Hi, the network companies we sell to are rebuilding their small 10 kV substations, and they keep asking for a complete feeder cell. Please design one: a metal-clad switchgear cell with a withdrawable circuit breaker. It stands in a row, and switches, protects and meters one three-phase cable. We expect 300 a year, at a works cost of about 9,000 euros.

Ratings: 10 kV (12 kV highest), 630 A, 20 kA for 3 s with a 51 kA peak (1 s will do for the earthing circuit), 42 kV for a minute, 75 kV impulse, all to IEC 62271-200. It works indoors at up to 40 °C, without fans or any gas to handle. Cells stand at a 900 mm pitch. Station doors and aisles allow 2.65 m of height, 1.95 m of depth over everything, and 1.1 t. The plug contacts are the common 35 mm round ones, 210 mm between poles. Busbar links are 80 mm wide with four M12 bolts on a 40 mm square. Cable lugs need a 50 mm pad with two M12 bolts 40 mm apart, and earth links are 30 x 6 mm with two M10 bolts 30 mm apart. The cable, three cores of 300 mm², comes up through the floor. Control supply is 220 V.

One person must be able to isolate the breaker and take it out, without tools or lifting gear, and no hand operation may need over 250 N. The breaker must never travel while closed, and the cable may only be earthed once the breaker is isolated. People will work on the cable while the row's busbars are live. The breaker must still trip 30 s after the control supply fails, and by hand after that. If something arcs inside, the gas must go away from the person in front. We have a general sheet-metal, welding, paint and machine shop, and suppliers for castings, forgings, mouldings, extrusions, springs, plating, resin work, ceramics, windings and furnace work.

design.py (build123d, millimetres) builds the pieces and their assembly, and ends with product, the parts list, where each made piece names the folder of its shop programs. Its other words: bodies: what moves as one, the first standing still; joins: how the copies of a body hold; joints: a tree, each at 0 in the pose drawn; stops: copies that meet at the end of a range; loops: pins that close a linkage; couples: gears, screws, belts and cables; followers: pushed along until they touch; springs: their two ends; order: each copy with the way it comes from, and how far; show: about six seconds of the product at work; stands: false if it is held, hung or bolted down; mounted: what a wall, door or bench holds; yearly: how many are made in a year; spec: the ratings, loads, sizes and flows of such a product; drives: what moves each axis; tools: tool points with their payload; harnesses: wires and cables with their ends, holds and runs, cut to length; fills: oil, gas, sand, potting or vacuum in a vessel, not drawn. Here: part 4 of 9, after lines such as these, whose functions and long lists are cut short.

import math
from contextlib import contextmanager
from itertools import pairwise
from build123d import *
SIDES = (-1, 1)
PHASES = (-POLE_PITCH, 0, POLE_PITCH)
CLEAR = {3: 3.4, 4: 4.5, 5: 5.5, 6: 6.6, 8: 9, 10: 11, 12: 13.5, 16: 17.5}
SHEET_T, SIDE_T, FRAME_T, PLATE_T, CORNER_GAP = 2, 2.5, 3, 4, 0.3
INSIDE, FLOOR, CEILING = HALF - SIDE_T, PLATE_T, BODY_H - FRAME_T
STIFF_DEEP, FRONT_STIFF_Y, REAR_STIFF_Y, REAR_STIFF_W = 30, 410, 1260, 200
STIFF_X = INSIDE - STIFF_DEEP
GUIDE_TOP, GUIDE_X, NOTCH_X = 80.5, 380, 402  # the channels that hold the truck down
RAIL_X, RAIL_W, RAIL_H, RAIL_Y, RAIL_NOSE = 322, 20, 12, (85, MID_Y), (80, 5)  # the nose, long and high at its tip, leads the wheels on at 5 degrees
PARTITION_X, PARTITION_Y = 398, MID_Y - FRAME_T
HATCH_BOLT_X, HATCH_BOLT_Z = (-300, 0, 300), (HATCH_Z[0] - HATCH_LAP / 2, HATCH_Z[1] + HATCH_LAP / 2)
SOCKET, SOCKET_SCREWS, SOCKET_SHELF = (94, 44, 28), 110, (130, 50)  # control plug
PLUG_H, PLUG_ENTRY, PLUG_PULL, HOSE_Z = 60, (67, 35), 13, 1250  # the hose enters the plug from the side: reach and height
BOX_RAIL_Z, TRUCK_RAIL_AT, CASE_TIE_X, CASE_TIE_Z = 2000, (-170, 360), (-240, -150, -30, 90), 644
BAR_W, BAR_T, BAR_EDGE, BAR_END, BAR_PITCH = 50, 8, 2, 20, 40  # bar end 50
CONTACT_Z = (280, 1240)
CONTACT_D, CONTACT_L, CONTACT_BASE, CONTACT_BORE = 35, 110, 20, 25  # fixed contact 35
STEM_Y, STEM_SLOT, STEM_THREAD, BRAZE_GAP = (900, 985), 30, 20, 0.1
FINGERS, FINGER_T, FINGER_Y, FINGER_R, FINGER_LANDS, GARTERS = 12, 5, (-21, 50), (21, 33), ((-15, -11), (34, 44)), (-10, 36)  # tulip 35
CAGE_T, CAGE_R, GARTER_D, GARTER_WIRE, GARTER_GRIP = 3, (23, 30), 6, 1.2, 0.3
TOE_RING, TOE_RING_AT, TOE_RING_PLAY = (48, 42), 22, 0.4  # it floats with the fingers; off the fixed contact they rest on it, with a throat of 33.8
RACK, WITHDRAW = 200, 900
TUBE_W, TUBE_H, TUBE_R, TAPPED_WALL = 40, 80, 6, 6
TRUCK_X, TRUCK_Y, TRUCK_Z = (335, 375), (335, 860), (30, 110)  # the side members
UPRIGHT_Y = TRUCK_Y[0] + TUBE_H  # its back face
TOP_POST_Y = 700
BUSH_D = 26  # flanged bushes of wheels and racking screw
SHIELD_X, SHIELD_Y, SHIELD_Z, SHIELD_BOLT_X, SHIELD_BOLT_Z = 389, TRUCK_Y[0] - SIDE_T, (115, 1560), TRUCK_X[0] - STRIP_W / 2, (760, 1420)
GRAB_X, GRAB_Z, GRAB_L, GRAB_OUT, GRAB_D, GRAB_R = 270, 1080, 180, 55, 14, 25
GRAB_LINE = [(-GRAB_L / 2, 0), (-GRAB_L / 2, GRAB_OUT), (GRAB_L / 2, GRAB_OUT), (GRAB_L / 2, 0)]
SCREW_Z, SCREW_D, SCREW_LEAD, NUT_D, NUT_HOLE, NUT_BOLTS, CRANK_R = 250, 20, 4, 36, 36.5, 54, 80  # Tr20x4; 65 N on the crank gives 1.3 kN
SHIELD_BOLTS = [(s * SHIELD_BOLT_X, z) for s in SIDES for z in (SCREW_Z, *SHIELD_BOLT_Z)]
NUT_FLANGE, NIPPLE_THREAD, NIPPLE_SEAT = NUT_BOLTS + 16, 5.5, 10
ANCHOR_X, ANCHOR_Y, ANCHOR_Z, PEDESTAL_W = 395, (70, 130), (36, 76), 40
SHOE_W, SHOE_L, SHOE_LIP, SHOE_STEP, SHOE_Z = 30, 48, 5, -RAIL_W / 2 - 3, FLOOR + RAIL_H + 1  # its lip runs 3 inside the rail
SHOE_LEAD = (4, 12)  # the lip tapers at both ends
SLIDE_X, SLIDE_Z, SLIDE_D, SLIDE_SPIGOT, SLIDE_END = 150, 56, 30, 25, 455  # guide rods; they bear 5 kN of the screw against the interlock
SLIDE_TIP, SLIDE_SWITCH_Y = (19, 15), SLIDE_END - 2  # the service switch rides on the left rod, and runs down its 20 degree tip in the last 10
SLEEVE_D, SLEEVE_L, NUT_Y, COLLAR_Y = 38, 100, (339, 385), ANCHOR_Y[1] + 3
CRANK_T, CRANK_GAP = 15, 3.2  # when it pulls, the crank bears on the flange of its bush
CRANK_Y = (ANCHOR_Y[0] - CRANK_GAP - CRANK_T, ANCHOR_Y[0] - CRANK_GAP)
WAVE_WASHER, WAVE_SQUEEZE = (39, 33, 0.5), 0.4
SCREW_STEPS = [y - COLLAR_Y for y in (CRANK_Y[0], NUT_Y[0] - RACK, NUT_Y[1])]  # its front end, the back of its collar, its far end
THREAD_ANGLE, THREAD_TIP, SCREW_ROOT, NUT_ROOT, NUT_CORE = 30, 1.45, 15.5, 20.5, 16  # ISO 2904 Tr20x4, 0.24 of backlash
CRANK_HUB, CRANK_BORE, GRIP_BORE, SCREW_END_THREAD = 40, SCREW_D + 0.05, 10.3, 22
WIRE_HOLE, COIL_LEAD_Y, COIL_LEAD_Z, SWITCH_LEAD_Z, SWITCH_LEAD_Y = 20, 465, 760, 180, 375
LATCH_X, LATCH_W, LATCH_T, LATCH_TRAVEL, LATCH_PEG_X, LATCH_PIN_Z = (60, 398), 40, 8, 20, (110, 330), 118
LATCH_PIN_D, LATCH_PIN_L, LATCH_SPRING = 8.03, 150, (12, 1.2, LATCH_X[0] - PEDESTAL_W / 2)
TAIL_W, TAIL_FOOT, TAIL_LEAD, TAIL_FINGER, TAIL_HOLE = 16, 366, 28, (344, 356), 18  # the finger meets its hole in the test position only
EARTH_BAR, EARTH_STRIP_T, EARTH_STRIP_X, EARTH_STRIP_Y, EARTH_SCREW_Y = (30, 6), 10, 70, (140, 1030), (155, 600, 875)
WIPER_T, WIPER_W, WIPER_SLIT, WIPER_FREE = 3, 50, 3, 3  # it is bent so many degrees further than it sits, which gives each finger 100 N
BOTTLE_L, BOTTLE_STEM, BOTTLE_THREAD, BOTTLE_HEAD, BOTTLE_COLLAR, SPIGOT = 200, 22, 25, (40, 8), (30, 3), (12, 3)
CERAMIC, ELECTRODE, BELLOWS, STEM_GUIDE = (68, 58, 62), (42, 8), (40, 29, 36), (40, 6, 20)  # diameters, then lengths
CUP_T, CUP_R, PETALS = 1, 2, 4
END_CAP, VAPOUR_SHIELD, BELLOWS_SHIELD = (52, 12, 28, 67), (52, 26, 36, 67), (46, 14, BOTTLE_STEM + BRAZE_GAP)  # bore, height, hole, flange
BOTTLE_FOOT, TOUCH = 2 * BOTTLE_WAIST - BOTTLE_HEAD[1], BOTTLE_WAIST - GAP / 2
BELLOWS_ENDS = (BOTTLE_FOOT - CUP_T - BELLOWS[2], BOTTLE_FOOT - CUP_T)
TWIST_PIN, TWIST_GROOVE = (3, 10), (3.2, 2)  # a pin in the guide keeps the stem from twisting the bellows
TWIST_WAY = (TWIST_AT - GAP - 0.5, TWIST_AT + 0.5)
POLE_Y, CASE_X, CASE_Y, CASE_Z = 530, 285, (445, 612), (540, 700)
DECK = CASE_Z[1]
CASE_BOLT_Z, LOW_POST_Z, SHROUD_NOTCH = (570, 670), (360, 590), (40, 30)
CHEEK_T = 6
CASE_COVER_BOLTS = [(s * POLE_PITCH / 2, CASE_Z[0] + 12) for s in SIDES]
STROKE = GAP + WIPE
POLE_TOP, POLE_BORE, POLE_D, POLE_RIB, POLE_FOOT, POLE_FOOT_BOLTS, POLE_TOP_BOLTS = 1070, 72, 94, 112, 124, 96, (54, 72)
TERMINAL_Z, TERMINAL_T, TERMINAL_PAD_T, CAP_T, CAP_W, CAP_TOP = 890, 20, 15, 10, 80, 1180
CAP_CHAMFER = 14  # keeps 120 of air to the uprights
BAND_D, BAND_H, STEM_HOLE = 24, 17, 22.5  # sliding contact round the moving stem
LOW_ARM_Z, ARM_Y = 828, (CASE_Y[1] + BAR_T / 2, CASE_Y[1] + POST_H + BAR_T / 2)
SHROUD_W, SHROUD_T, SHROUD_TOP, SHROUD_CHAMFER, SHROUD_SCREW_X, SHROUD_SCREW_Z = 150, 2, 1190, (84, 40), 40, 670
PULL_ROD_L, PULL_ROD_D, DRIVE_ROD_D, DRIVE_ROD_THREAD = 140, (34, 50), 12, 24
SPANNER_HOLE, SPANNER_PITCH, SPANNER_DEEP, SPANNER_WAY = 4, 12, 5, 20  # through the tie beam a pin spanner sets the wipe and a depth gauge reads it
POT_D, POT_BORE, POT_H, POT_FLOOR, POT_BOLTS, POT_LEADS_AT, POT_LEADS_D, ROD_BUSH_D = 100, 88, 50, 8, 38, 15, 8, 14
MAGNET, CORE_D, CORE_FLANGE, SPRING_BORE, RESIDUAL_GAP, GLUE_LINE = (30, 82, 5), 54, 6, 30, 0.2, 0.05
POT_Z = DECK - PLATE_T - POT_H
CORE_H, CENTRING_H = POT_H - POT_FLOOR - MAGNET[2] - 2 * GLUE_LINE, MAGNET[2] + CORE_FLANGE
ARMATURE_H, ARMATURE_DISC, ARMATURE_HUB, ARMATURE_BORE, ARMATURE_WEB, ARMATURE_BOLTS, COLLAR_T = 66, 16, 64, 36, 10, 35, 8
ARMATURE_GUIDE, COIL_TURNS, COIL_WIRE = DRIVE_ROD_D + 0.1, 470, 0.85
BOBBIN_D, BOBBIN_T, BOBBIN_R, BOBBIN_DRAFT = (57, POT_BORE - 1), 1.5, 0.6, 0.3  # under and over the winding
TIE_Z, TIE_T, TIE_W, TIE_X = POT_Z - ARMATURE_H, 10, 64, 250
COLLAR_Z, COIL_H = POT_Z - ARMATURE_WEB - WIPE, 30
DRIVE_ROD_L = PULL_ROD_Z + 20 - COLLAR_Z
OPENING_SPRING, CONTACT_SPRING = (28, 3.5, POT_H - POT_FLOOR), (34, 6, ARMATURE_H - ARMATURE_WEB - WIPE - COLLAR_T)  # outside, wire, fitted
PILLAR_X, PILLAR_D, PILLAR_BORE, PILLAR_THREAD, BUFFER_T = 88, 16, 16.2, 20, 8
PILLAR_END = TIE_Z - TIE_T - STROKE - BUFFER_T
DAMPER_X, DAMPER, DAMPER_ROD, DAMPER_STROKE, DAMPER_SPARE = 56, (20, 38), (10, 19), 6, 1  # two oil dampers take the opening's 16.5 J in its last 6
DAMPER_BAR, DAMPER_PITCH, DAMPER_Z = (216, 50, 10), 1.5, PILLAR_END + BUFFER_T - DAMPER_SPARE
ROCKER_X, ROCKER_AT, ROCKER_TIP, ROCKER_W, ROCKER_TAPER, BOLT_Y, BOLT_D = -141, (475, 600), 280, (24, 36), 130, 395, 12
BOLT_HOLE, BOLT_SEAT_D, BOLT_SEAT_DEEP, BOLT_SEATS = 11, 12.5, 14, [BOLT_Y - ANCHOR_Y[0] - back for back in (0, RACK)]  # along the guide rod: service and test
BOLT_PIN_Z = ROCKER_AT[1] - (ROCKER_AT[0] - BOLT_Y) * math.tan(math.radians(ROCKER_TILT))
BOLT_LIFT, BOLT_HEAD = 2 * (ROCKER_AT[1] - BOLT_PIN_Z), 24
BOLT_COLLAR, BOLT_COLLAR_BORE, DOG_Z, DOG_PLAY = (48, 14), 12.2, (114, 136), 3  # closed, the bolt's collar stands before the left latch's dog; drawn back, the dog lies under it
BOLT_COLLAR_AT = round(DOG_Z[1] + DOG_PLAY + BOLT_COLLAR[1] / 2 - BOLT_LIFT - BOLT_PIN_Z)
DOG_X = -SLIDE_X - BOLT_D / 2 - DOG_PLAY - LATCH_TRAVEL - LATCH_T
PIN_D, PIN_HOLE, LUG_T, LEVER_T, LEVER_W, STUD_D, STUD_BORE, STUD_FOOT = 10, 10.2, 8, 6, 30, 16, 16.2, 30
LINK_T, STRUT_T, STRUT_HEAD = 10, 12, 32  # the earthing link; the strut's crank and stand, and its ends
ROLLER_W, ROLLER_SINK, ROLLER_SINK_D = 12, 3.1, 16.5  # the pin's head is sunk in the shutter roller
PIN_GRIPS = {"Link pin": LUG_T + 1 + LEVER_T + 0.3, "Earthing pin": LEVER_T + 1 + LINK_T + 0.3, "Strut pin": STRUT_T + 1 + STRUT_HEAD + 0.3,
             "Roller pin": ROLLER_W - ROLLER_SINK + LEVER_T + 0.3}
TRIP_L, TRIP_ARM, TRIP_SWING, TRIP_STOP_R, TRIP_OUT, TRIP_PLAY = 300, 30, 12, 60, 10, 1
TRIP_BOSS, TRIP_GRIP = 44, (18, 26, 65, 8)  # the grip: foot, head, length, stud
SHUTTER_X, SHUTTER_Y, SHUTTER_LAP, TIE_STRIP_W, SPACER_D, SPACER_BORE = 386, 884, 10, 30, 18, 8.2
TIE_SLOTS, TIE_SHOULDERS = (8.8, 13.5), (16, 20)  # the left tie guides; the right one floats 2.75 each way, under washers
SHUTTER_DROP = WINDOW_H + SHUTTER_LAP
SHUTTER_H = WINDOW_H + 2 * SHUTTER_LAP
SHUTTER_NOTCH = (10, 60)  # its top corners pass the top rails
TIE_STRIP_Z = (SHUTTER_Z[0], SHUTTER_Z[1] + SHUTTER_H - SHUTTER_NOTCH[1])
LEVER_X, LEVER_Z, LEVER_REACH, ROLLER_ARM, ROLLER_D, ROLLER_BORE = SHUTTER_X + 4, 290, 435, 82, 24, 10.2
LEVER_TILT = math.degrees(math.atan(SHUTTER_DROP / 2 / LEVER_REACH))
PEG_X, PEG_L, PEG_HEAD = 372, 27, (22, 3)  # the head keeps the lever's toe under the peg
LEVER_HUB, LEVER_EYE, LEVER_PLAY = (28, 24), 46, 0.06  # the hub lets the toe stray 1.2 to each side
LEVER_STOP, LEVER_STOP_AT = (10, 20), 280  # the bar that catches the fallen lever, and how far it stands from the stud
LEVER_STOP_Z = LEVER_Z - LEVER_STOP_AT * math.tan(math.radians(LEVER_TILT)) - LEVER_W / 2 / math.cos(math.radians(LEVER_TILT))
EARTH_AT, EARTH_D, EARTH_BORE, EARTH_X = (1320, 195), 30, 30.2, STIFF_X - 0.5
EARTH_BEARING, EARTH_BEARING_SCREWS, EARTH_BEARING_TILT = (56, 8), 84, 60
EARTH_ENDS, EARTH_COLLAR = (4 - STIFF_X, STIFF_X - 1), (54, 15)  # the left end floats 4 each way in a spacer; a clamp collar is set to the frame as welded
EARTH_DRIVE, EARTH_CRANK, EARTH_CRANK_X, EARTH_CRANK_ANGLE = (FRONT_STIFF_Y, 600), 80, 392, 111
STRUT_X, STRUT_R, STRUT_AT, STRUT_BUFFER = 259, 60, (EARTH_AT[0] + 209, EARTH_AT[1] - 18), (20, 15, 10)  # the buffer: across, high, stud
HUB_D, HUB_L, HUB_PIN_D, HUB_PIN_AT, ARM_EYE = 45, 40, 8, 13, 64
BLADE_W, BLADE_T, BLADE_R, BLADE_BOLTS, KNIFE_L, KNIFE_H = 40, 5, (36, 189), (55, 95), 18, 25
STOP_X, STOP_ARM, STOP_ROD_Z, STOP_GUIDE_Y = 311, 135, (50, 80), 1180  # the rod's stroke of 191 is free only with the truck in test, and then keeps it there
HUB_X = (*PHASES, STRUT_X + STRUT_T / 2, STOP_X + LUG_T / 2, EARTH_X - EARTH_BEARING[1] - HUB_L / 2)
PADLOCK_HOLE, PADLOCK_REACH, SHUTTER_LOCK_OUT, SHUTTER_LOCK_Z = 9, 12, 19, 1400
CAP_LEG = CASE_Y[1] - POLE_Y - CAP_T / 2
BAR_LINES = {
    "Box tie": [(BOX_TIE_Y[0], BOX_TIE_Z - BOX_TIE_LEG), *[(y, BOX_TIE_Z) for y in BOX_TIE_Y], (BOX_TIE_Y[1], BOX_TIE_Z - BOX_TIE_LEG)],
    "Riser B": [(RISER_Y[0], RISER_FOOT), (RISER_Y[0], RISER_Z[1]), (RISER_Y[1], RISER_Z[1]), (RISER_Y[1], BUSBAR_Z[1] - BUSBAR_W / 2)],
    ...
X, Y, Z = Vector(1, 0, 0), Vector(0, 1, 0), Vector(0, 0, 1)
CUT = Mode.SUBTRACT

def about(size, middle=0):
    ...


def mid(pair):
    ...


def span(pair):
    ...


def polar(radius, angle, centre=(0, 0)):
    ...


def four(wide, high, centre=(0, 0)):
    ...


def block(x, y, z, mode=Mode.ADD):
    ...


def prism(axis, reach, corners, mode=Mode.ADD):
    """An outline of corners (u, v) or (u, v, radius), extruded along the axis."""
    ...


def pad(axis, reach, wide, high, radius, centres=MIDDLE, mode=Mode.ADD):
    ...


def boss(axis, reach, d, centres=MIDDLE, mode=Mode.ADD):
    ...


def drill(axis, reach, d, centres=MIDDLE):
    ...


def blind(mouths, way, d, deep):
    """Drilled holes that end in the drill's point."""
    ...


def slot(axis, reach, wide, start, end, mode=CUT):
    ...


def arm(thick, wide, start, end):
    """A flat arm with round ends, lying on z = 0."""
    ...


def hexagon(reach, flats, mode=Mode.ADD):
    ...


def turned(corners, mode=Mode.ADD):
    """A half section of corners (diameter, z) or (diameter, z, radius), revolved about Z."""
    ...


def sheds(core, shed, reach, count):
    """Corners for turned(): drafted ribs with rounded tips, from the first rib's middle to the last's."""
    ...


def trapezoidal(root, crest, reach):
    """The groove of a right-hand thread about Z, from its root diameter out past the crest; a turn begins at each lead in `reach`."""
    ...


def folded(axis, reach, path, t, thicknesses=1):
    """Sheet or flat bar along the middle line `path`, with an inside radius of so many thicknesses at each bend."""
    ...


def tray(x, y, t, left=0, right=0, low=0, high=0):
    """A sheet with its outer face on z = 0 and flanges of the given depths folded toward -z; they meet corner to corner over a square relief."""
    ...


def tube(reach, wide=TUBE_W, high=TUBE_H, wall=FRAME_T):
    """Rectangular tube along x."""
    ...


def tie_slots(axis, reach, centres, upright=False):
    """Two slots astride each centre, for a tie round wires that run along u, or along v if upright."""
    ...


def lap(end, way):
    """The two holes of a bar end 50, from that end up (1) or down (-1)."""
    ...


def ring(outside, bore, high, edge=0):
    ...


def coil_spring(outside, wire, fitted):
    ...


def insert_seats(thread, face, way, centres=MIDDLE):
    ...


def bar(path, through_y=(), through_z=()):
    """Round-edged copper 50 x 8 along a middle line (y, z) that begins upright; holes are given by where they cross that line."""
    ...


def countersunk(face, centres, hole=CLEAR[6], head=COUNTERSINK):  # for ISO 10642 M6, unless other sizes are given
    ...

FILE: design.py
def make_truck_shield():
    through = (-SIDE_T, 0)
    with BuildPart() as part:
        tray((-SHIELD_X, SHIELD_X), SHIELD_Z, SIDE_T, high=20)
        drill("Z", through, CLEAR[6], SHIELD_BOLTS)
        drill("Z", through, 26, [(s * mid(TRUCK_X), z) for s in SIDES for z in CASE_BOLT_Z])
        slot("Z", through, SCREW_D + 2, (0, SHIELD_Z[0]), (0, SCREW_Z))  # it lifts off over the screw
        drill("Z", through, NUT_D, [(0, SCREW_Z)])
        block((DOG_X - DOG_PLAY, DOG_X + LATCH_T + LATCH_TRAVEL + DOG_PLAY), (SHIELD_Z[0], DOG_Z[1] + DOG_PLAY), through, CUT)
        drill("Z", through, 38, [(-mid(TRUCK_X), HOSE_Z)])
        pad("Z", through, LEVER_T + 4, 72, 2, [(ROCKER_X + LEVER_T / 2, ROCKER_AT[1])], CUT)
    return part.part


def make_socket_shelf():
    wide, deep = SOCKET_SHELF
    with BuildPart() as part:
        prism("Z", (-PLATE_T, 0), [(-wide / 2, -deep / 2, 6), (wide / 2, -deep / 2, 6), (wide / 2, deep / 2), (-wide / 2, deep / 2)])
        drill("Z", (-PLATE_T, 0), 25)  # gland M25
        drill("Z", (-PLATE_T, 0), 4, [(x, 0) for x in about(SOCKET_SCREWS)])
    return part.part


def make_truck_handle():
    with BuildPart() as part:
        with BuildLine(Plane.XZ):
            FilletPolyline(*GRAB_LINE, radius=GRAB_R)
        with BuildSketch():
            with Locations((-GRAB_L / 2, 0)):
                Circle(GRAB_D / 2)
        sweep()
    return part.part


def make_earth_wiper():  # the truck's two wipers have 280 mm2, for 17 kA over 1 s
    low = FLOOR + EARTH_STRIP_T + WIPER_T / 2 - TRUCK_Z[0]
    path = [(14, -WIPER_T / 2), (-25, -WIPER_T / 2), (-96, low), (-116, low), (-136, low + 11)]
    with BuildPart() as part:
        folded("X", about(WIPER_W), path, WIPER_T, 2)
        with BuildSketch(Plane((0, *path[2]), X, X.cross(Vector(0, *path[1]) - (0, *path[2])))):
            SlotCenterToCenter(110, WIPER_SLIT, rotation=90)
        extrude(amount=30, both=True, mode=CUT)
        drill("Z", (-WIPER_T, 0), CLEAR[6], [(x, 0) for x in about(WIPER_W / 2)])
    return part.part


def make_anchor_beam():
    with BuildPart() as part:
        tube((-ANCHOR_X, ANCHOR_X), span(ANCHOR_Y), span(ANCHOR_Z))
        drill("Y", about(span(ANCHOR_Y)), SLIDE_SPIGOT, [(s * SLIDE_X, 0) for s in SIDES])
        drill("Z", about(span(ANCHOR_Z)), STUD_D, [(s * x, 0) for s in SIDES for x in LATCH_PEG_X])
    return part.part


def make_anchor_shoe():
    high, inner = ANCHOR_Z[0] - SHOE_Z, RAIL_W / 2 - SHOE_W
    with BuildPart() as part:
        prism("Y", about(SHOE_L), [(inner, -SHOE_LIP), (SHOE_STEP, -SHOE_LIP), (SHOE_STEP, 0), (RAIL_W / 2, 0), (RAIL_W / 2, high), (inner, high)])
        for s in SIDES:
            prism("Z", (-SHOE_LIP, 0), [(SHOE_STEP, s * (SHOE_L / 2 - SHOE_LEAD[1])), (SHOE_STEP, s * SHOE_L / 2), (SHOE_STEP - SHOE_LEAD[0], s * SHOE_L / 2)][::s], CUT)
    return part.part


def make_screw_pedestal():
    with BuildPart() as part:
        prism("Y", about(span(ANCHOR_Y)), [(-PEDESTAL_W / 2, ANCHOR_Z[1] - SCREW_Z), (PEDESTAL_W / 2, ANCHOR_Z[1] - SCREW_Z), (PEDESTAL_W / 2, 25), (-PEDESTAL_W / 2, 25)])
        drill("Y", about(span(ANCHOR_Y)), BUSH_D)
        drill("X", about(PEDESTAL_W), 8, [(0, LATCH_PIN_Z - SCREW_Z)])
    return part.part


def make_guide_rod():
    long = SLIDE_END - ANCHOR_Y[0]
    with BuildPart() as part:
        turned([(0, 0), (SLIDE_SPIGOT - 2, 0), (SLIDE_SPIGOT, 1), (SLIDE_SPIGOT, span(ANCHOR_Y)), (SLIDE_D, span(ANCHOR_Y)), (SLIDE_D, long - SLIDE_TIP[1]), (SLIDE_TIP[0], long), (0, long)])
        blind([(SLIDE_D / 2, 0, z) for z in BOLT_SEATS], -X, BOLT_SEAT_D, BOLT_SEAT_DEEP)
    return part.part


def racking_spindle():  # z runs back from the collar's bearing face
    front, collar, end = SCREW_STEPS
    with BuildPart(mode=Mode.PRIVATE) as part:
        turned([(0, front), (SCREW_D - 2, front), (SCREW_D, front + 1), (SCREW_D, 0), (32, 0), (32, collar), (15, collar), (15, collar + 7), (SCREW_D, collar + 9),
                (SCREW_D, end - 2.5), (15, end), (0, end)])
    return part.part


def make_racking_screw():
    _, collar, end = SCREW_STEPS
    with BuildPart() as part:
        add(racking_spindle())
        trapezoidal(SCREW_ROOT, SCREW_D, (collar + SCREW_LEAD, end + SCREW_LEAD // 2))
        drill("Z", (end - SCREW_END_THREAD, end), 8)
        drill("X", about(SCREW_D), 6, [(0, mid(CRANK_Y) - COLLAR_Y)])
    return part.part


def make_racking_nut():  # z = 0 is the flange's seat
    front, back = (y - TRUCK_Y[0] - TUBE_W for y in NUT_Y)
    rim = NUT_FLANGE / 2
    with BuildPart() as part:
        turned([(NUT_CORE, front), (NUT_D - 2, front), (NUT_D, front + 1), (NUT_D, 0), (NUT_FLANGE, 0), (NUT_FLANGE, back), (NUT_CORE, back)])
        trapezoidal(NUT_ROOT, NUT_CORE, (front - SCREW_LEAD // 2, back + SCREW_LEAD))
        drill("Z", (0, back), CLEAR[6], [(x, 0) for x in about(NUT_BOLTS)])
        drill("Y", (-rim, 0), 3, [(0, back / 2)])  # grease way
        drill("Y", (-rim, NIPPLE_SEAT - rim), 6, [(0, back / 2)])
    return part.part


def make_grease_nipple():  # DIN 71412 A M6
    with BuildPart() as part:
        hexagon((0, 3), 7)
        turned([(0, 3), (5.5, 3), (4.2, 5.5), (6.5, 7.5, 1), (4, 9.5), (0, 9.5)])
        shank(6, NIPPLE_THREAD)
    return part.part


def make_stop_washer():
    return ring(30, 8.4, FRAME_T)


def make_crank():
    thick = span(CRANK_Y)
    with BuildPart() as part:
        boss("Z", (0, thick), CRANK_HUB)
        arm(thick, 22, (0, 0), (0, CRANK_R))
        drill("Z", (0, thick), CRANK_BORE)
        drill("Z", (0, thick), 8, [(0, CRANK_R)])
        drill("X", about(CRANK_HUB), 6, [(0, thick / 2)])
    return part.part


def make_crank_grip():
    with BuildPart() as part:
        turned([(GRIP_BORE, 0), (18, 0), (25, 34, 20), (22, 49.6, 2), (GRIP_BORE, 49.6)])
    return part.part


def make_wave_washer():  # its drag, 0.45 N m, is three times what the crank's weight gives
    outside, bore, thick = WAVE_WASHER
    wave = (CRANK_GAP + WAVE_SQUEEZE - thick) / 2
    with BuildPart() as part:
        with BuildLine():
            rims = [Spline(*[(*polar(d / 2, angle), wave + wave * math.cos(math.radians(3 * angle))) for angle in range(0, 360, 10)], periodic=True) for d in (bore, outside)]
        extrude(Face.make_surface_from_curves(*[rim.edge() for rim in rims]), amount=thick, dir=Z)
    return part.part


def make_latch_peg():  # it passes through both walls of the anchor beam
    groove = span(ANCHOR_Z) + LATCH_T + 0.4
    with BuildPart() as part:
        turned([(0, 0), (STUD_D, 0), (STUD_D, groove + 2.4), (STUD_D - 1.2, groove + 3), (0, groove + 3)])
        circlip_groove(STUD_D, groove)
    return part.part


def make_latch_pin():
    return dowel(LATCH_PIN_D, LATCH_PIN_L)


def make_latch_spring():  # 16 N latched, 48 N drawn back
    return coil_spring(*LATCH_SPRING)


def make_anchor_latch():
    grip = LATCH_X[0] + LATCH_T / 2
    with BuildPart() as part:
        folded("Y", about(LATCH_W), [(LATCH_X[1], LATCH_T / 2), (grip, LATCH_T / 2), (grip, 100)], LATCH_T, 1.5)
        for x in LATCH_PEG_X:
            slot("Z", (0, LATCH_T), STUD_D + 0.4, (x, 0), (x + LATCH_TRAVEL, 0))
        drill("X", about(LATCH_T, grip), 9, [(0, LATCH_PIN_Z - ANCHOR_Z[1])])
    return part.part


def make_latch_tail():  # the truck's side stops its finger, so the latch stays in; its slopes ride past the front post
    tip, (front, back), (near, far) = TRUCK_X[1] + 1, about(LATCH_W, mid(ANCHOR_Y)), TAIL_FINGER
    inner = tip + LATCH_TRAVEL + 4
    outer = inner + TAIL_W
    with BuildPart() as part:
        prism("Z", about(LATCH_T), [(TAIL_FOOT, front + 6), (LATCH_X[1], front + 6), (outer, front + 6 + TAIL_LEAD, 10), (outer, near, 10), (inner - 4, near + TAIL_LEAD),
                                    (inner - 4, far), (tip, far, 2), (tip, near, 2), (inner, near, 3), (inner, back, 3), (TAIL_FOOT, back)])
    return part.part


def make_latch_dog():  # in the test position it reaches over the truck's front member to the interlock bolt
    (front, back), (low, top), foot, tip = about(LATCH_W - 10, mid(ANCHOR_Y)), DOG_Z, ANCHOR_Z[1] + LATCH_T, BOLT_Y - RACK + BOLT_COLLAR[0] / 2
    with BuildPart() as part:
        prism("Z", (0, LATCH_T), [(front, foot), (back, foot), (back, low, 8), (tip, low, 6), (tip, top, 3), (front, top, 20)])
    return part.part


# ---------------------------------------------------------------- Vacuum interrupter
def make_fixed_stem():
    (head, high), (spigot, long), end, pilot = BOTTLE_HEAD, SPIGOT, TOUCH - ELECTRODE[1], END_CAP[2] - BRAZE_GAP
    with BuildPart() as part:
        turned([(0, 0), (head - 2, 0), (head, 1), (head, high), (pilot, high), (pilot, high + 3), (BOTTLE_STEM, high + 6), (BOTTLE_STEM, end),
                (spigot - BRAZE_GAP, end), (spigot - BRAZE_GAP, end + long), (0, end + long)])
        drill("Z", (0, BOTTLE_THREAD), 10)
    return part.part


def make_moving_stem():
    (collar, thick), (spigot, long), start, seat = BOTTLE_COLLAR, SPIGOT, TOUCH + ELECTRODE[1], BELLOWS_ENDS[0] - CUP_T
    with BuildPart() as part:
        turned([(0, start - long), (spigot - BRAZE_GAP, start - long), (spigot - BRAZE_GAP, start), (BOTTLE_STEM, start), (BOTTLE_STEM, seat - thick - 4), (collar, seat - thick),
                (collar, seat), (BOTTLE_STEM, seat), (BOTTLE_STEM, BOTTLE_L - 2), (BOTTLE_STEM - 2, BOTTLE_L), (0, BOTTLE_L)])
        drill("Z", (BOTTLE_L - BOTTLE_THREAD, BOTTLE_L), 10)
        slot("X", (BOTTLE_STEM / 2 - TWIST_GROOVE[1], collar), TWIST_GROOVE[0], *[(0, z) for z in TWIST_WAY])
    return part.part


def electrode(hand):
    """Its back lies on z = 0. The spiral slots bend the current, whose field drives the arc round the rim."""
    d, thick = ELECTRODE
    with BuildPart() as part:
        with BuildSketch() as petals:
            Circle(d / 2)
            with PolarLocations(0, PETALS):
                SlotArc(RadiusArc(polar(11, 0), polar(d / 2 + 2, 60 * hand), -20 * hand, mode=Mode.PRIVATE), 2, mode=CUT)
            fillet([tip for tip in petals.vertices() if abs(tip.Y) > 0.01 and Vector(tip).length > d / 2 - 0.01], 2)
        extrude(amount=thick)
        turned([(0, thick), (16, thick), (14, thick - 1), (0, thick - 1)], CUT)
        turned([(d - 6, thick), (d + 2, thick), (d + 2, thick - 2)], CUT)
        drill("Z", (0, SPIGOT[1] + 0.3), SPIGOT[0])
    return part.part


def make_fixed_electrode():
    return electrode(1)


def make_moving_electrode():
    return electrode(-1)


def cup(bore, high, hole, flange=0):
    """Spun sheet, with its floor on z = 0."""
    outside = bore + 2 * CUP_T
    rim = [(outside, high - CUP_T, CUP_R), (flange, high - CUP_T), (flange, high), (bore, high, CUP_R + CUP_T)] if flange else [(outside, high), (bore, high)]
    with BuildPart() as part:
        turned([(hole, 0), (outside, 0, CUP_R + CUP_T), *rim, (bore, CUP_T, CUP_R), (hole, CUP_T)])
    return part.part


def make_end_cap():
    return cup(*END_CAP)


def make_vapour_shield():
    return cup(*VAPOUR_SHIELD)


def make_bellows_shield():
    return cup(*BELLOWS_SHIELD)


def make_ceramic_tube():
    return ring(*CERAMIC, 0.5)


def make_bellows():
    return ring(*BELLOWS)


def make_stem_guide():  # z = 0 is the flange's seat
    (flange, thick, long), bore, seat = STEM_GUIDE, BOTTLE_STEM + 0.1, END_CAP[2] - 0.1
    with BuildPart() as part:
        turned([(bore, -long), (seat - 2, -long), (seat, 1 - long), (seat, 0), (flange, 0), (flange, thick), (bore, thick)])
        drill("X", (0, flange), TWIST_PIN[0], [(0, thick / 2)])
    return part.part


# ---------------------------------------------------------------- Breaker
def make_drive_case():  # its origin is the middle pole's foot
    deck = (-PLATE_T, 0)
    front, back = (y - POLE_Y for y in CASE_Y)
    with BuildPart() as part:
        tray((-CASE_X, CASE_X), (front, back), PLATE_T, low=span(CASE_Z), high=span(CASE_Z))
        drill("Z", deck, DRIVE_ROD_D + 4, [(x, 0) for x in PHASES])
        drill("Z", deck, CLEAR[6], [p for x in PHASES for p in four(POT_BOLTS, POT_BOLTS, (x, 0))])
        drill("Z", deck, CLEAR[8], [p for x in PHASES for p in four(POLE_FOOT_BOLTS, POLE_FOOT_BOLTS, (x, 0))] + [(s * PILLAR_X, 0) for s in SIDES])
        drill("Y", (0, back), CLEAR[12], [(x, LOW_POST_Z[1] - DECK) for x in PHASES])
        drill("Y", (front, 0), 6, [(x + s * SHROUD_SCREW_X, SHROUD_SCREW_Z - DECK) for x in PHASES for s in SIDES])
        drill("Y", (front, back), 6, [(x, z - DECK) for x, z in CASE_COVER_BOLTS])
        pad("Y", (front, 0), LEVER_T + 4, 44, 2, [(ROCKER_X + LEVER_T / 2, ROCKER_AT[1] - DECK)], CUT)
        tie_slots("Y", (front, 0), [(x, CASE_TIE_Z - DECK) for x in CASE_TIE_X])
    return part.part


def make_case_cover():  # drawn from below
    across_case = about(span(CASE_Y) + 2 * SHEET_T)
    with BuildPart() as part:
        tray((-CASE_X, CASE_X), across_case, SHEET_T, low=24, high=24)
        drill("Y", across_case, CLEAR[6], [(x, CASE_Z[0] - 2 * SHEET_T - z) for x, z in CASE_COVER_BOLTS])
        drill("Z", (-SHEET_T, 0), DAMPER[0] + 4, [(s * x, mid(CASE_Y) - POLE_Y) for s in SIDES for x in (DAMPER_X, PILLAR_X)])
    return part.part


def case_cheek():
    folded("Z", about(span(CASE_Z)), [(TRUCK_X[1] - CASE_X, CHEEK_T / 2), (CHEEK_T / 2, CHEEK_T / 2), (CHEEK_T / 2, CASE_Y[1] - UPRIGHT_Y)], CHEEK_T, 1.5)
    drill("Y", (0, CHEEK_T), CLEAR[10], [(mid(TRUCK_X) - CASE_X, z - mid(CASE_Z)) for z in CASE_BOLT_Z])


def make_left_case_cheek():  # drawn upside down
    with BuildPart() as part:
        case_cheek()
        drill("X", (0, CHEEK_T), WIRE_HOLE, [(COIL_LEAD_Y - UPRIGHT_Y, mid(CASE_Z) - POT_Z - POT_LEADS_AT)])
    return part.part


def make_right_case_cheek():
    with BuildPart() as part:
        case_cheek()
    return part.part


def lug(long):
    """An eye on the origin, whose square foot lies `long` along x."""
    with BuildPart() as part:
        boss("Z", (0, LUG_T), LEVER_W)
        block((0, long), about(LEVER_W), (0, LUG_T))
        drill("Z", (0, LUG_T), PIN_D)
    return part.part


def make_rocker_hanger():
    return lug(DECK - PLATE_T - ROCKER_AT[1])


def make_tie_lug():
    return lug(ROCKER_AT[1] + STROKE / 2 - TIE_Z)


def make_rocker():
    back, bolt = POLE_Y - ROCKER_AT[0], BOLT_Y - ROCKER_AT[0]
    belly = [(back, ROCKER_W[0] / 2), (0, ROCKER_W[1] / 2, 60), (-ROCKER_TAPER, ROCKER_W[0] / 2)]
    with BuildPart() as part:
        arm(LEVER_T, ROCKER_W[0], (ROCKER_TIP - ROCKER_AT[0], 0), (back + 1, 0))
        prism("Z", (0, LEVER_T), belly + [(u, -v, *rest) for u, v, *rest in reversed(belly)])
        drill("Z", (0, LEVER_T), PIN_HOLE)
        slot("Z", (0, LEVER_T), PIN_HOLE, (back - 1, 0), (back + 1, 0))
        slot("Z", (0, LEVER_T), 6.2, (bolt - 1, 0), (bolt + 1, 0))
    return part.part


def make_trip_lever():
    with BuildPart() as part:
        arm(LEVER_T, LEVER_W, (0, 0), (TRIP_L, 0))
        boss("Z", (0, LEVER_T), TRIP_BOSS, [polar(TRIP_STOP_R, -TRIP_SWING / 2)])
        drill("Z", (0, LEVER_T), STUD_BORE)
        drill("Z", (0, LEVER_T), 8, [(TRIP_L, 0)])
        with BuildSketch():
            SlotArc(CenterArc((0, 0), TRIP_STOP_R, -TRIP_SWING, TRIP_SWING, mode=Mode.PRIVATE), PIN_HOLE)
        extrude(amount=LEVER_T, mode=CUT)
    return part.part


def make_trip_stud():
    return pivot_stud(TRIP_OUT, LEVER_T)


def make_trip_stop():
    with BuildPart() as part:
        boss("Z", (0, TRIP_OUT + 4), PIN_D)
    return part.part


def make_trip_grip():
    foot, head, long, stud_l = TRIP_GRIP
    with BuildPart() as part:
        turned([(0, 0), (foot, 0), (head, long, 8), (0, long)])
        shank(8, stud_l)
    return part.part


def make_interlock_bolt():  # z = 0 is its cross pin
    tip = round(SLIDE_Z + SLIDE_D / 2 - BOLT_SEAT_DEEP + 2 - BOLT_PIN_Z)
    with BuildPart() as part:
        turned([(0, tip), (BOLT_D - 5, tip), (BOLT_D - 2, tip + 2), (BOLT_D - 2, tip + 20), (BOLT_D, tip + 21), (BOLT_D, BOLT_HEAD - 0.5), (BOLT_D - 1, BOLT_HEAD), (0, BOLT_HEAD)])
        drill("X", about(BOLT_D), 6, [(0, 0), (0, BOLT_COLLAR_AT)])
    return part.part


def make_bolt_collar():
    d, high = BOLT_COLLAR
    with BuildPart() as part:
        boss("Z", about(high), d)
        chamfer(part.edges().filter_by(GeomType.CIRCLE), 0.5)
        drill("Z", about(high), BOLT_COLLAR_BORE)
        drill("X", about(d), 6)
    return part.part


def make_actuator_pot():
    with BuildPart() as part:
        turned([(POT_BORE, 0), (POT_D, 0), (POT_D, POT_H - 1), (POT_D - 2, POT_H), (ROD_BUSH_D, POT_H), (ROD_BUSH_D, POT_H - POT_FLOOR), (POT_BORE, POT_H - POT_FLOOR)])
        drill("Z", (POT_H - POT_FLOOR, POT_H), 6, four(POT_BOLTS, POT_BOLTS))
        drill("Y", (-POT_D / 2, 0), POT_LEADS_D, [(0, POT_LEADS_AT)])
    return part.part


def make_rod_bush():
    return ring(ROD_BUSH_D, DRIVE_ROD_D + 0.06, POT_FLOOR)


def make_ring_magnet():
    return ring(MAGNET[1], MAGNET[0], MAGNET[2])


def make_centring_ring():  # it keeps magnet and core off the pot's wall
    return ring(POT_BORE - 2 * GLUE_LINE, MAGNET[1] + 2 * GLUE_LINE, CENTRING_H)


def make_actuator_core():
    with BuildPart() as part:
        turned([(SPRING_BORE, RESIDUAL_GAP), (CORE_D, RESIDUAL_GAP), (CORE_D, CORE_H - CORE_FLANGE), (MAGNET[1], CORE_H - CORE_FLANGE), (MAGNET[1], CORE_H), (SPRING_BORE, CORE_H)])
    return part.part


def make_coil_bobbin():
    (barrel, flange), bore, rim = BOBBIN_D, CORE_D + 0.2, BOBBIN_T - BOBBIN_DRAFT
    with BuildPart() as part:
        turned([(bore + 2 * BOBBIN_DRAFT, 0), (flange, 0), (flange, rim), (barrel, BOBBIN_T, BOBBIN_R), (barrel, COIL_H - BOBBIN_T, BOBBIN_R),
                (flange, COIL_H - rim), (flange, COIL_H), (bore, COIL_H)])
    return part.part


def make_actuator_coil():  # 3.3 ohms
    (bore, outside), high = BOBBIN_D, COIL_H - 2 * BOBBIN_T
    with BuildPart() as part:
        turned([(bore, 0, BOBBIN_R), (outside, 0), (outside, high), (bore, high, BOBBIN_R)])
    return part.part


def make_armature():  # z = 0 is the pole face
    with BuildPart() as part:
        turned([(ARMATURE_GUIDE, 0), (POT_D, 0), (POT_D, -ARMATURE_DISC, 1), (ARMATURE_HUB, -ARMATURE_DISC, 2), (ARMATURE_HUB, -ARMATURE_H, 1),
                (ARMATURE_BORE, -ARMATURE_H), (ARMATURE_BORE, -ARMATURE_WEB), (ARMATURE_GUIDE, -ARMATURE_WEB)])
        drill("Z", (-ARMATURE_H, 20 - ARMATURE_H), 6, four(ARMATURE_BOLTS, ARMATURE_BOLTS))
    return part.part


def make_drive_rod():  # z = 0 is the collar's top
    with BuildPart() as part:
        turned([(0, -COLLAR_T), (CONTACT_SPRING[0], -COLLAR_T), (CONTACT_SPRING[0], 0), (DRIVE_ROD_D, 0), (DRIVE_ROD_D, DRIVE_ROD_L - 1.2), (DRIVE_ROD_D - 2.4, DRIVE_ROD_L), (0, DRIVE_ROD_L)])
        blind([(x, 0, -COLLAR_T) for x in about(SPANNER_PITCH)], Z, SPANNER_HOLE, SPANNER_DEEP)
    return part.part


def make_opening_spring():  # 420 N closed, 170 N open
    return coil_spring(*OPENING_SPRING)


def make_contact_spring():  # 1050 N at the touch, 1500 N closed
    return coil_spring(*CONTACT_SPRING)


def make_buffer():
    return ring(30, PILLAR_D - 0.5, BUFFER_T)


def make_damper_bar():
    long, wide, thick = DAMPER_BAR
    with BuildPart() as part:
        pad("Z", (-thick, 0), long, wide, 8)
        drill("Z", (-thick, 0), CLEAR[8], [(s * PILLAR_X, 0) for s in SIDES])
        drill("Z", (-thick, 0), DAMPER[0], [(s * DAMPER_X, 0) for s in SIDES])
        drill("Z", (-thick, 0), SPANNER_WAY + 1)
    return part.part


def make_damper_body():  # M20 x 1.5; z = 0 is its nose
    d, long = DAMPER
    with BuildPart() as part:
        boss("Z", (-long, 0), d)
        chamfer(part.edges().filter_by(GeomType.CIRCLE), 1)
        drill("Z", (-DAMPER_ROD[1], 0), DAMPER_ROD[0] + 0.1)
        hexagon((-long, 5 - long), 8, CUT)
    return part.part


def make_damper_rod():
    return dowel(*DAMPER_ROD)


def make_contact_band():
    return ring(BAND_D + 0.08, BOTTLE_STEM + 0.04, BAND_H)


def make_tie_beam():
    with BuildPart() as part:
        pad("Z", (-TIE_T, 0), 2 * TIE_X, TIE_W, 8)
        drill("Z", (-TIE_T, 0), CLEAR[6], [p for x in PHASES for p in four(ARMATURE_BOLTS, ARMATURE_BOLTS, (x, 0))])
        drill("Z", (-TIE_T, 0), PILLAR_BORE, [(s * PILLAR_X, 0) for s in SIDES])
        drill("Z", (-TIE_T, 0), SPANNER_WAY, [(x, 0) for x in PHASES])
    return part.part


def make_guide_pillar():
    long = DECK - PLATE_T - PILLAR_END
    with BuildPart() as part:
        boss("Z", (0, long), PILLAR_D)
        chamfer(part.edges().filter_by(GeomType.CIRCLE), 0.5)
        drill("Z", (0, PILLAR_THREAD), 8)
        drill("Z", (long - PILLAR_THREAD, long), 8)
    return part.part


def lower_terminal_arm(z, mode):
    boss("Z", about(TERMINAL_T, z), BAR_W, mode=mode)
    block(about(BAR_W), (0, CASE_Y[1] - TERMINAL_PAD_T - POLE_Y), about(TERMINAL_T, z), mode)


def make_pole_housing():
    high, terminal = POLE_TOP - DECK, TERMINAL_Z - DECK
    with BuildPart() as part:
        ribs = sheds(POLE_D, POLE_RIB, (40, terminal - 30), 7) + sheds(POLE_D, POLE_RIB, (terminal + 30, high - 50), 6)
        turned([(0, 0), (POLE_D, 0), *ribs, (POLE_D, high - 30), (POLE_RIB, high - 22), (POLE_RIB, high, 2), (0, high)])
        pad("Z", (0, 24), POLE_FOOT, POLE_FOOT, 14)
        pad("Y", (0, POLE_RIB / 2 + 2), BAR_W + 18, TERMINAL_T + 18, 6, [(0, terminal)])  # collar round the terminal
        drill("Z", (0, high), POLE_BORE)
        lower_terminal_arm(terminal, CUT)
        insert_seats(8, 0, -1, four(POLE_FOOT_BOLTS, POLE_FOOT_BOLTS))
        insert_seats(6, high, 1, four(*POLE_TOP_BOLTS))
    return part.part

def make_lower_terminal():
    with BuildPart() as part:
        lower_terminal_arm(0, Mode.ADD)
        drill("Z", about(TERMINAL_T), STEM_HOLE)
        drill("Z", (TERMINAL_T / 2 - BAND_H, TERMINAL_T / 2), BAND_D)
    return part.part


def make_terminal_pad():
    with BuildPart() as part:
        block(about(BAR_W), (-TERMINAL_PAD_T, 0), about(2 * BAR_PITCH))
        drill("Y", (-TERMINAL_PAD_T, 0), 12, [(0, z) for z in about(BAR_PITCH)])
    return part.part


def make_upper_terminal():
    path = BAR_LINES["Upper terminal"]
    with BuildPart() as part:
        folded("X", about(CAP_W), path, CAP_T, 1.5)
        chamfer(part.edges().filter_by(Axis.Z).group_by(Axis.Y)[0], CAP_CHAMFER)
        drill("Z", (0, CAP_T), CLEAR[10])
        drill("Z", (0, CAP_T), CLEAR[6], four(*POLE_TOP_BOLTS))
        drill("Y", about(CAP_T, CAP_LEG), CLEAR[12], lap((0, CAP_TOP - POLE_TOP), -1))
    return part.part


def make_insulating_rod():
    core, shed = PULL_ROD_D
    with BuildPart() as part:
        turned([(0, 0), (core, 0), *sheds(core, shed, (16, PULL_ROD_L - 16), 7), (core, PULL_ROD_L), (0, PULL_ROD_L)])
        insert_seats(12, 0, -1)
        insert_seats(10, PULL_ROD_L, 1)
    return part.part


def make_pole_shroud():
    front, back = (y - POLE_Y for y in CASE_Y)
    side, top, tab = (SHROUD_W - SHROUD_T) / 2, SHROUD_TOP - DECK, SHROUD_SCREW_Z - DECK
    with BuildPart() as part:
        folded("Z", (0, top), [(-side, back), (-side, front - SHROUD_T / 2), (side, front - SHROUD_T / 2), (side, back)], SHROUD_T)
        corner = front + 2 * SHROUD_T
        prism("X", about(SHROUD_W), [(front - SHROUD_T, top - SHROUD_CHAMFER[1]), (corner, top - SHROUD_CHAMFER[1]), (front + SHROUD_CHAMFER[0], top), (front - SHROUD_T, top)], CUT)
        block(about(SHROUD_W), about(SHROUD_NOTCH[0]), (0, SHROUD_NOTCH[1]), CUT)
        block(about(SHROUD_W - 30), (front - SHROUD_T, front), (tab - 15, 0))
        drill("Y", (front - SHROUD_T, front), CLEAR[6], [(s * SHROUD_SCREW_X, tab) for s in SIDES])
    return part.part


def make_upper_arm():
    path = BAR_LINES["Upper arm"]
    return bar(path, lap(path[0], 1), [(TOP_POST_Y, CONTACT_Z[1])])


def make_lower_arm():
    path = BAR_LINES["Lower arm"]
    return bar(path, lap(path[0], -1) + [(ARM_Y[1], z) for z in LOW_POST_Z])


def make_contact_stem():  # z = 0 is the end face
    long = span(STEM_Y)
    with BuildPart() as part:
        turned([(0, -long), (CONTACT_D, -long, 5), (CONTACT_D, 0, 2), (0, 0)])
        block(about(CONTACT_D), about(BAR_T + BRAZE_GAP), (-long, STEM_SLOT - long), CUT)
        drill("Z", (-STEM_THREAD, 0), 8)
    return part.part


def make_finger_cage():
    with BuildPart() as part:
        with BuildSketch():
            Circle(CAGE_R[1])
            with PolarLocations(CAGE_R[1], FINGERS):
                Rectangle(2 * span(CAGE_R), FINGER_T + 0.6, mode=CUT)
            Circle(CLEAR[8] / 2, mode=CUT)
        extrude(amount=CAGE_T)
    return part.part


def make_toe_ring():
    return ring(*TOE_RING, CAGE_T)


def make_contact_finger():  # x runs along the tulip from the stem's end face, y out from its axis
    (tail, nose), (inner, outer), touch = FINGER_Y, FINGER_R, CONTACT_D / 2
    heel, toe = FINGER_LANDS
    with BuildPart() as part:
        underside = [(tail, inner), *[(u, touch, 3) for u in heel], (heel[1] + 6, inner), (toe[0] - 6, inner), *[(u, touch, 3) for u in toe], (nose, inner + 1)]
        prism("Z", about(FINGER_T), underside + [(nose, outer, 6), (tail, outer, 5)])
        for at in (0, TOE_RING_AT):  # notches for cage and ring
            block((at - 0.3, at + CAGE_T + 0.3), (touch, TOE_RING[0] / 2 + TOE_RING_PLAY), about(FINGER_T), CUT)
        drill("Z", about(FINGER_T), GARTER_D + 0.2, [(u, outer) for u in GARTERS])
    return part.part


def make_garter_spring():
    with BuildPart() as part:
        with BuildSketch(Plane.XZ.rotated((0, 0, 180 / FINGERS))) as coil:
            with Locations((FINGER_R[1] - GARTER_GRIP, 0)):
                Circle(GARTER_D / 2)
                Circle(GARTER_D / 2 - GARTER_WIRE, mode=CUT)
        revolve(coil.sketch, Axis.Z, 358)
    return part.part


# ---------------------------------------------------------------- Shutters
def make_shutter():
    with BuildPart() as part:
        tray((-SHUTTER_X, SHUTTER_X), (0, SHUTTER_H), SHEET_T, high=15)
        for s in SIDES:  # the lip ends short of the ties
            block(about(2 * TIE_STRIP_W + 4, s * SHUTTER_X), (SHUTTER_H - 3 * SHEET_T, SHUTTER_H), (-15, 0), CUT)
            block(about(2 * SHUTTER_NOTCH[0], s * SHUTTER_X), about(2 * SHUTTER_NOTCH[1], SHUTTER_H), (-SHEET_T, 0), CUT)
    return part.part


def shutter_tie(slot_w):
    middle = mid(TIE_STRIP_Z)
    with BuildPart() as part:
        tray(about(TIE_STRIP_W), about(span(TIE_STRIP_Z)), SHEET_T, right=TIE_STRIP_W)
        slot("Z", (-SHEET_T, 0), slot_w, *[(0, v) for v in about(2 * (HATCH_BOLT_Z[1] + SHUTTER_DROP - middle))])
        drill("X", (0, TIE_STRIP_W / 2), PADLOCK_HOLE, [(v, -SHUTTER_LOCK_OUT) for v in about(2 * (SHUTTER_LOCK_Z - middle))])
    return part.part


def make_shutter_tie():
    return shutter_tie(TIE_SLOTS[0])


def make_floating_tie():
    return shutter_tie(TIE_SLOTS[1])


def make_shutter_washer():
    return ring(SPACER_D, SPACER_BORE, TIE_SHOULDERS[1] - (PARTITION_Y - SHUTTER_Y) - SHEET_T - 1)


def make_shutter_spacer():
    return ring(SPACER_D, SPACER_BORE, PARTITION_Y - SHUTTER_Y - 0.2)


def make_shutter_lug():
    return lug(SHUTTER_Y - SHEET_T - FRONT_STIFF_Y - LEVER_REACH)


def make_shutter_peg():
    head, thick = PEG_HEAD
    with BuildPart() as part:
        turned([(0, 0), (PIN_D - 1, 0), (PIN_D, 0.5), (PIN_D, PEG_L), (head - 2, PEG_L), (head, PEG_L + 1), (head, PEG_L + thick), (0, PEG_L + thick)])
    return part.part


def padlock_eye(reach):
    with BuildPart() as part:
        prism("Z", (0, LEVER_T), [(-12, -12, 6), (reach, -12), (reach, 12), (-12, 12, 6)])
        drill("Z", (0, LEVER_T), PADLOCK_HOLE)
    return part.part


def make_padlock_eye():
    return padlock_eye(PADLOCK_REACH)


def make_shutter_hasp():
    return padlock_eye(SHUTTER_LOCK_OUT + PARTITION_Y - SHUTTER_Y)


def make_lever_stop():
    (thick, wide), long = LEVER_STOP, LEVER_STOP_Z - GUIDE_TOP
    mitre = thick / 2 * math.tan(math.radians(LEVER_TILT))
    with BuildPart() as part:
        prism("Y", about(wide), [(-thick / 2, -mitre), (thick / 2, mitre), (thick / 2, long), (-thick / 2, long)])
    return part.part


def make_shutter_lever():
    far = math.hypot(LEVER_REACH, SHUTTER_DROP / 2)
    with BuildPart() as part:
        arm(LEVER_T, LEVER_W, (0, 0), (LEVER_REACH - LEVER_W, 0))
        prism("Z", (0, LEVER_T), [(LEVER_REACH - 120, -PIN_D / 2), (LEVER_REACH - 50, -28, 10), (far + 12, -22, 5), (far + 12, -PIN_D / 2, 2)])  # the toe under the peg
        boss("Z", (0, LEVER_T), LEVER_EYE)
        drill("Z", (0, LEVER_T), LEVER_HUB[0])
        drill("Z", (0, LEVER_T), PIN_D, [(ROLLER_ARM, 0)])
    return part.part


def make_lever_hub():
    return ring(LEVER_HUB[0], STUD_D, LEVER_HUB[1], 0.5)


def make_shutter_roller():
    with BuildPart() as part:
        turned([(ROLLER_BORE, ROLLER_SINK), (ROLLER_SINK_D, ROLLER_SINK), (ROLLER_SINK_D, 0), (ROLLER_D - 1, 0), (ROLLER_D, 0.5), (ROLLER_D, ROLLER_W - 0.5), (ROLLER_D - 1, ROLLER_W), (ROLLER_BORE, ROLLER_W)])
    return part.part


def pivot_stud(reach, thick, d=STUD_D):
    """A welded stud for a lever whose far face stands `reach` from the stud's foot."""
    groove = reach + 0.2
    shoulder = groove - thick - 0.4
    with BuildPart() as part:
        turned([(0, 0), (STUD_FOOT, 0), (STUD_FOOT, shoulder), (d, shoulder), (d, groove + 2.4), (d - 1.2, groove + 3), (0, groove + 3)])
        circlip_groove(STUD_D, groove)
    return part.part


def make_lever_stud():
    return pivot_stud(STIFF_X - LEVER_X, LEVER_HUB[1], STUD_D - LEVER_PLAY)


def link_pin(grip, seat=LEVER_T):
    """It is a press fit as far as `seat` from its head."""
    with BuildPart() as part:
        turned([(0, -3), (16, -3), (16, 0), (PIN_D + 0.04, 0), (PIN_D + 0.04, seat - 0.5), (PIN_D, seat), (PIN_D, grip + 2), (PIN_D - 1, grip + 2.5), (0, grip + 2.5)])
        circlip_groove(PIN_D, grip)
    return part.part


def make_link_pin():
    return link_pin(PIN_GRIPS["Link pin"])


def make_earthing_pin():
    return link_pin(PIN_GRIPS["Earthing pin"])


def make_strut_pin():
    return link_pin(PIN_GRIPS["Strut pin"], STRUT_T)


def make_roller_pin():
    return link_pin(PIN_GRIPS["Roller pin"], PIN_GRIPS["Roller pin"] - 0.5)


# ---------------------------------------------------------------- Earthing switch
def make_earthing_shaft():
    with BuildPart() as part:
        boss("X", EARTH_ENDS, EARTH_D)
        chamfer(part.edges().filter_by(GeomType.CIRCLE), 1)
        drill("Y", about(EARTH_D), 8, [(x - HUB_PIN_AT, 0) for x in HUB_X])
    return part.part


def bearing_plate(bore):
    wide, thick = EARTH_BEARING
    boss("Z", (0, thick), wide)
    arm(thick, 28, *[(u, 0) for u in about(EARTH_BEARING_SCREWS)])
    drill("Z", (0, thick), bore)


def make_shaft_bearing():
    with BuildPart() as part:
        bearing_plate(EARTH_BORE)
        countersunk(EARTH_BEARING[1], [(u, 0) for u in about(EARTH_BEARING_SCREWS)])
    return part.part


def make_bearing_spacer():
    with BuildPart() as part:
        bearing_plate(EARTH_D + 4)
        drill("Z", (0, EARTH_BEARING[1]), 8, [(u, 0) for u in about(EARTH_BEARING_SCREWS)])
    return part.part


def make_clamp_collar():  # its own screw draws the slit shut
    d, wide = EARTH_COLLAR
    screw_at = [((d + EARTH_D) / 4, wide / 2)]
    with BuildPart() as part:
        boss("Z", (0, wide), d)
        drill("Z", (0, wide), EARTH_D)
        block((0, d), about(1.6), (0, wide), CUT)
        drill("Y", (8, d), 11, screw_at)
        boss("Y", about(16), 6, screw_at)
        boss("Y", (8, 14), 10, screw_at)
    return part.part


def make_shaft_hub():
    with BuildPart() as part:
        boss("X", about(HUB_L), HUB_D)
        chamfer(part.edges().filter_by(GeomType.CIRCLE), 1)
        drill("X", about(HUB_L), EARTH_D + 0.05)
        drill("Y", about(HUB_D), HUB_PIN_D, [(-HUB_PIN_AT, 0)])
    return part.part


def hub_arm(wide, hole, radii, thick=LUG_T, tail=None):
    with BuildPart() as part:
        boss("Z", (0, thick), ARM_EYE)
        arm(thick, wide, (0, 0), (radii[-1], 0))
        if tail:
            prism("Z", (0, thick), tail)
        drill("Z", (0, thick), HUB_D)
        drill("Z", (0, thick), hole, [(r, 0) for r in radii])
    return part.part


def make_blade_arm():
    return hub_arm(BLADE_W, CLEAR[10], BLADE_BOLTS)


def make_shaft_crank():
    return hub_arm(BLADE_W, PIN_D, [EARTH_CRANK], LEVER_T)


def make_stop_lever():
    return hub_arm(LEVER_W, PIN_D, [STOP_ARM])


def make_strut_crank():  # its tail lies on one buffer when the switch is open, its arm on the other when it is earthed
    edge, end = LEVER_W / 2, -STRUT_R - STRUT_BUFFER[0] / 2
    return hub_arm(LEVER_W, PIN_D, [STRUT_R], STRUT_T, [(0, -edge), (0, edge), (-40, edge, 10), (end, 8 - edge, 3), (end, -edge, 2)])


def buffer_seats():
    """From the earthing shaft's axis: where each buffer stands, and the angle at which it points."""
    return [(polar(-LEVER_W / 2 - STRUT_BUFFER[1], 90 - 45 * s, polar(STRUT_R, 45 * s - 90)), 90 - 45 * s) for s in SIDES]
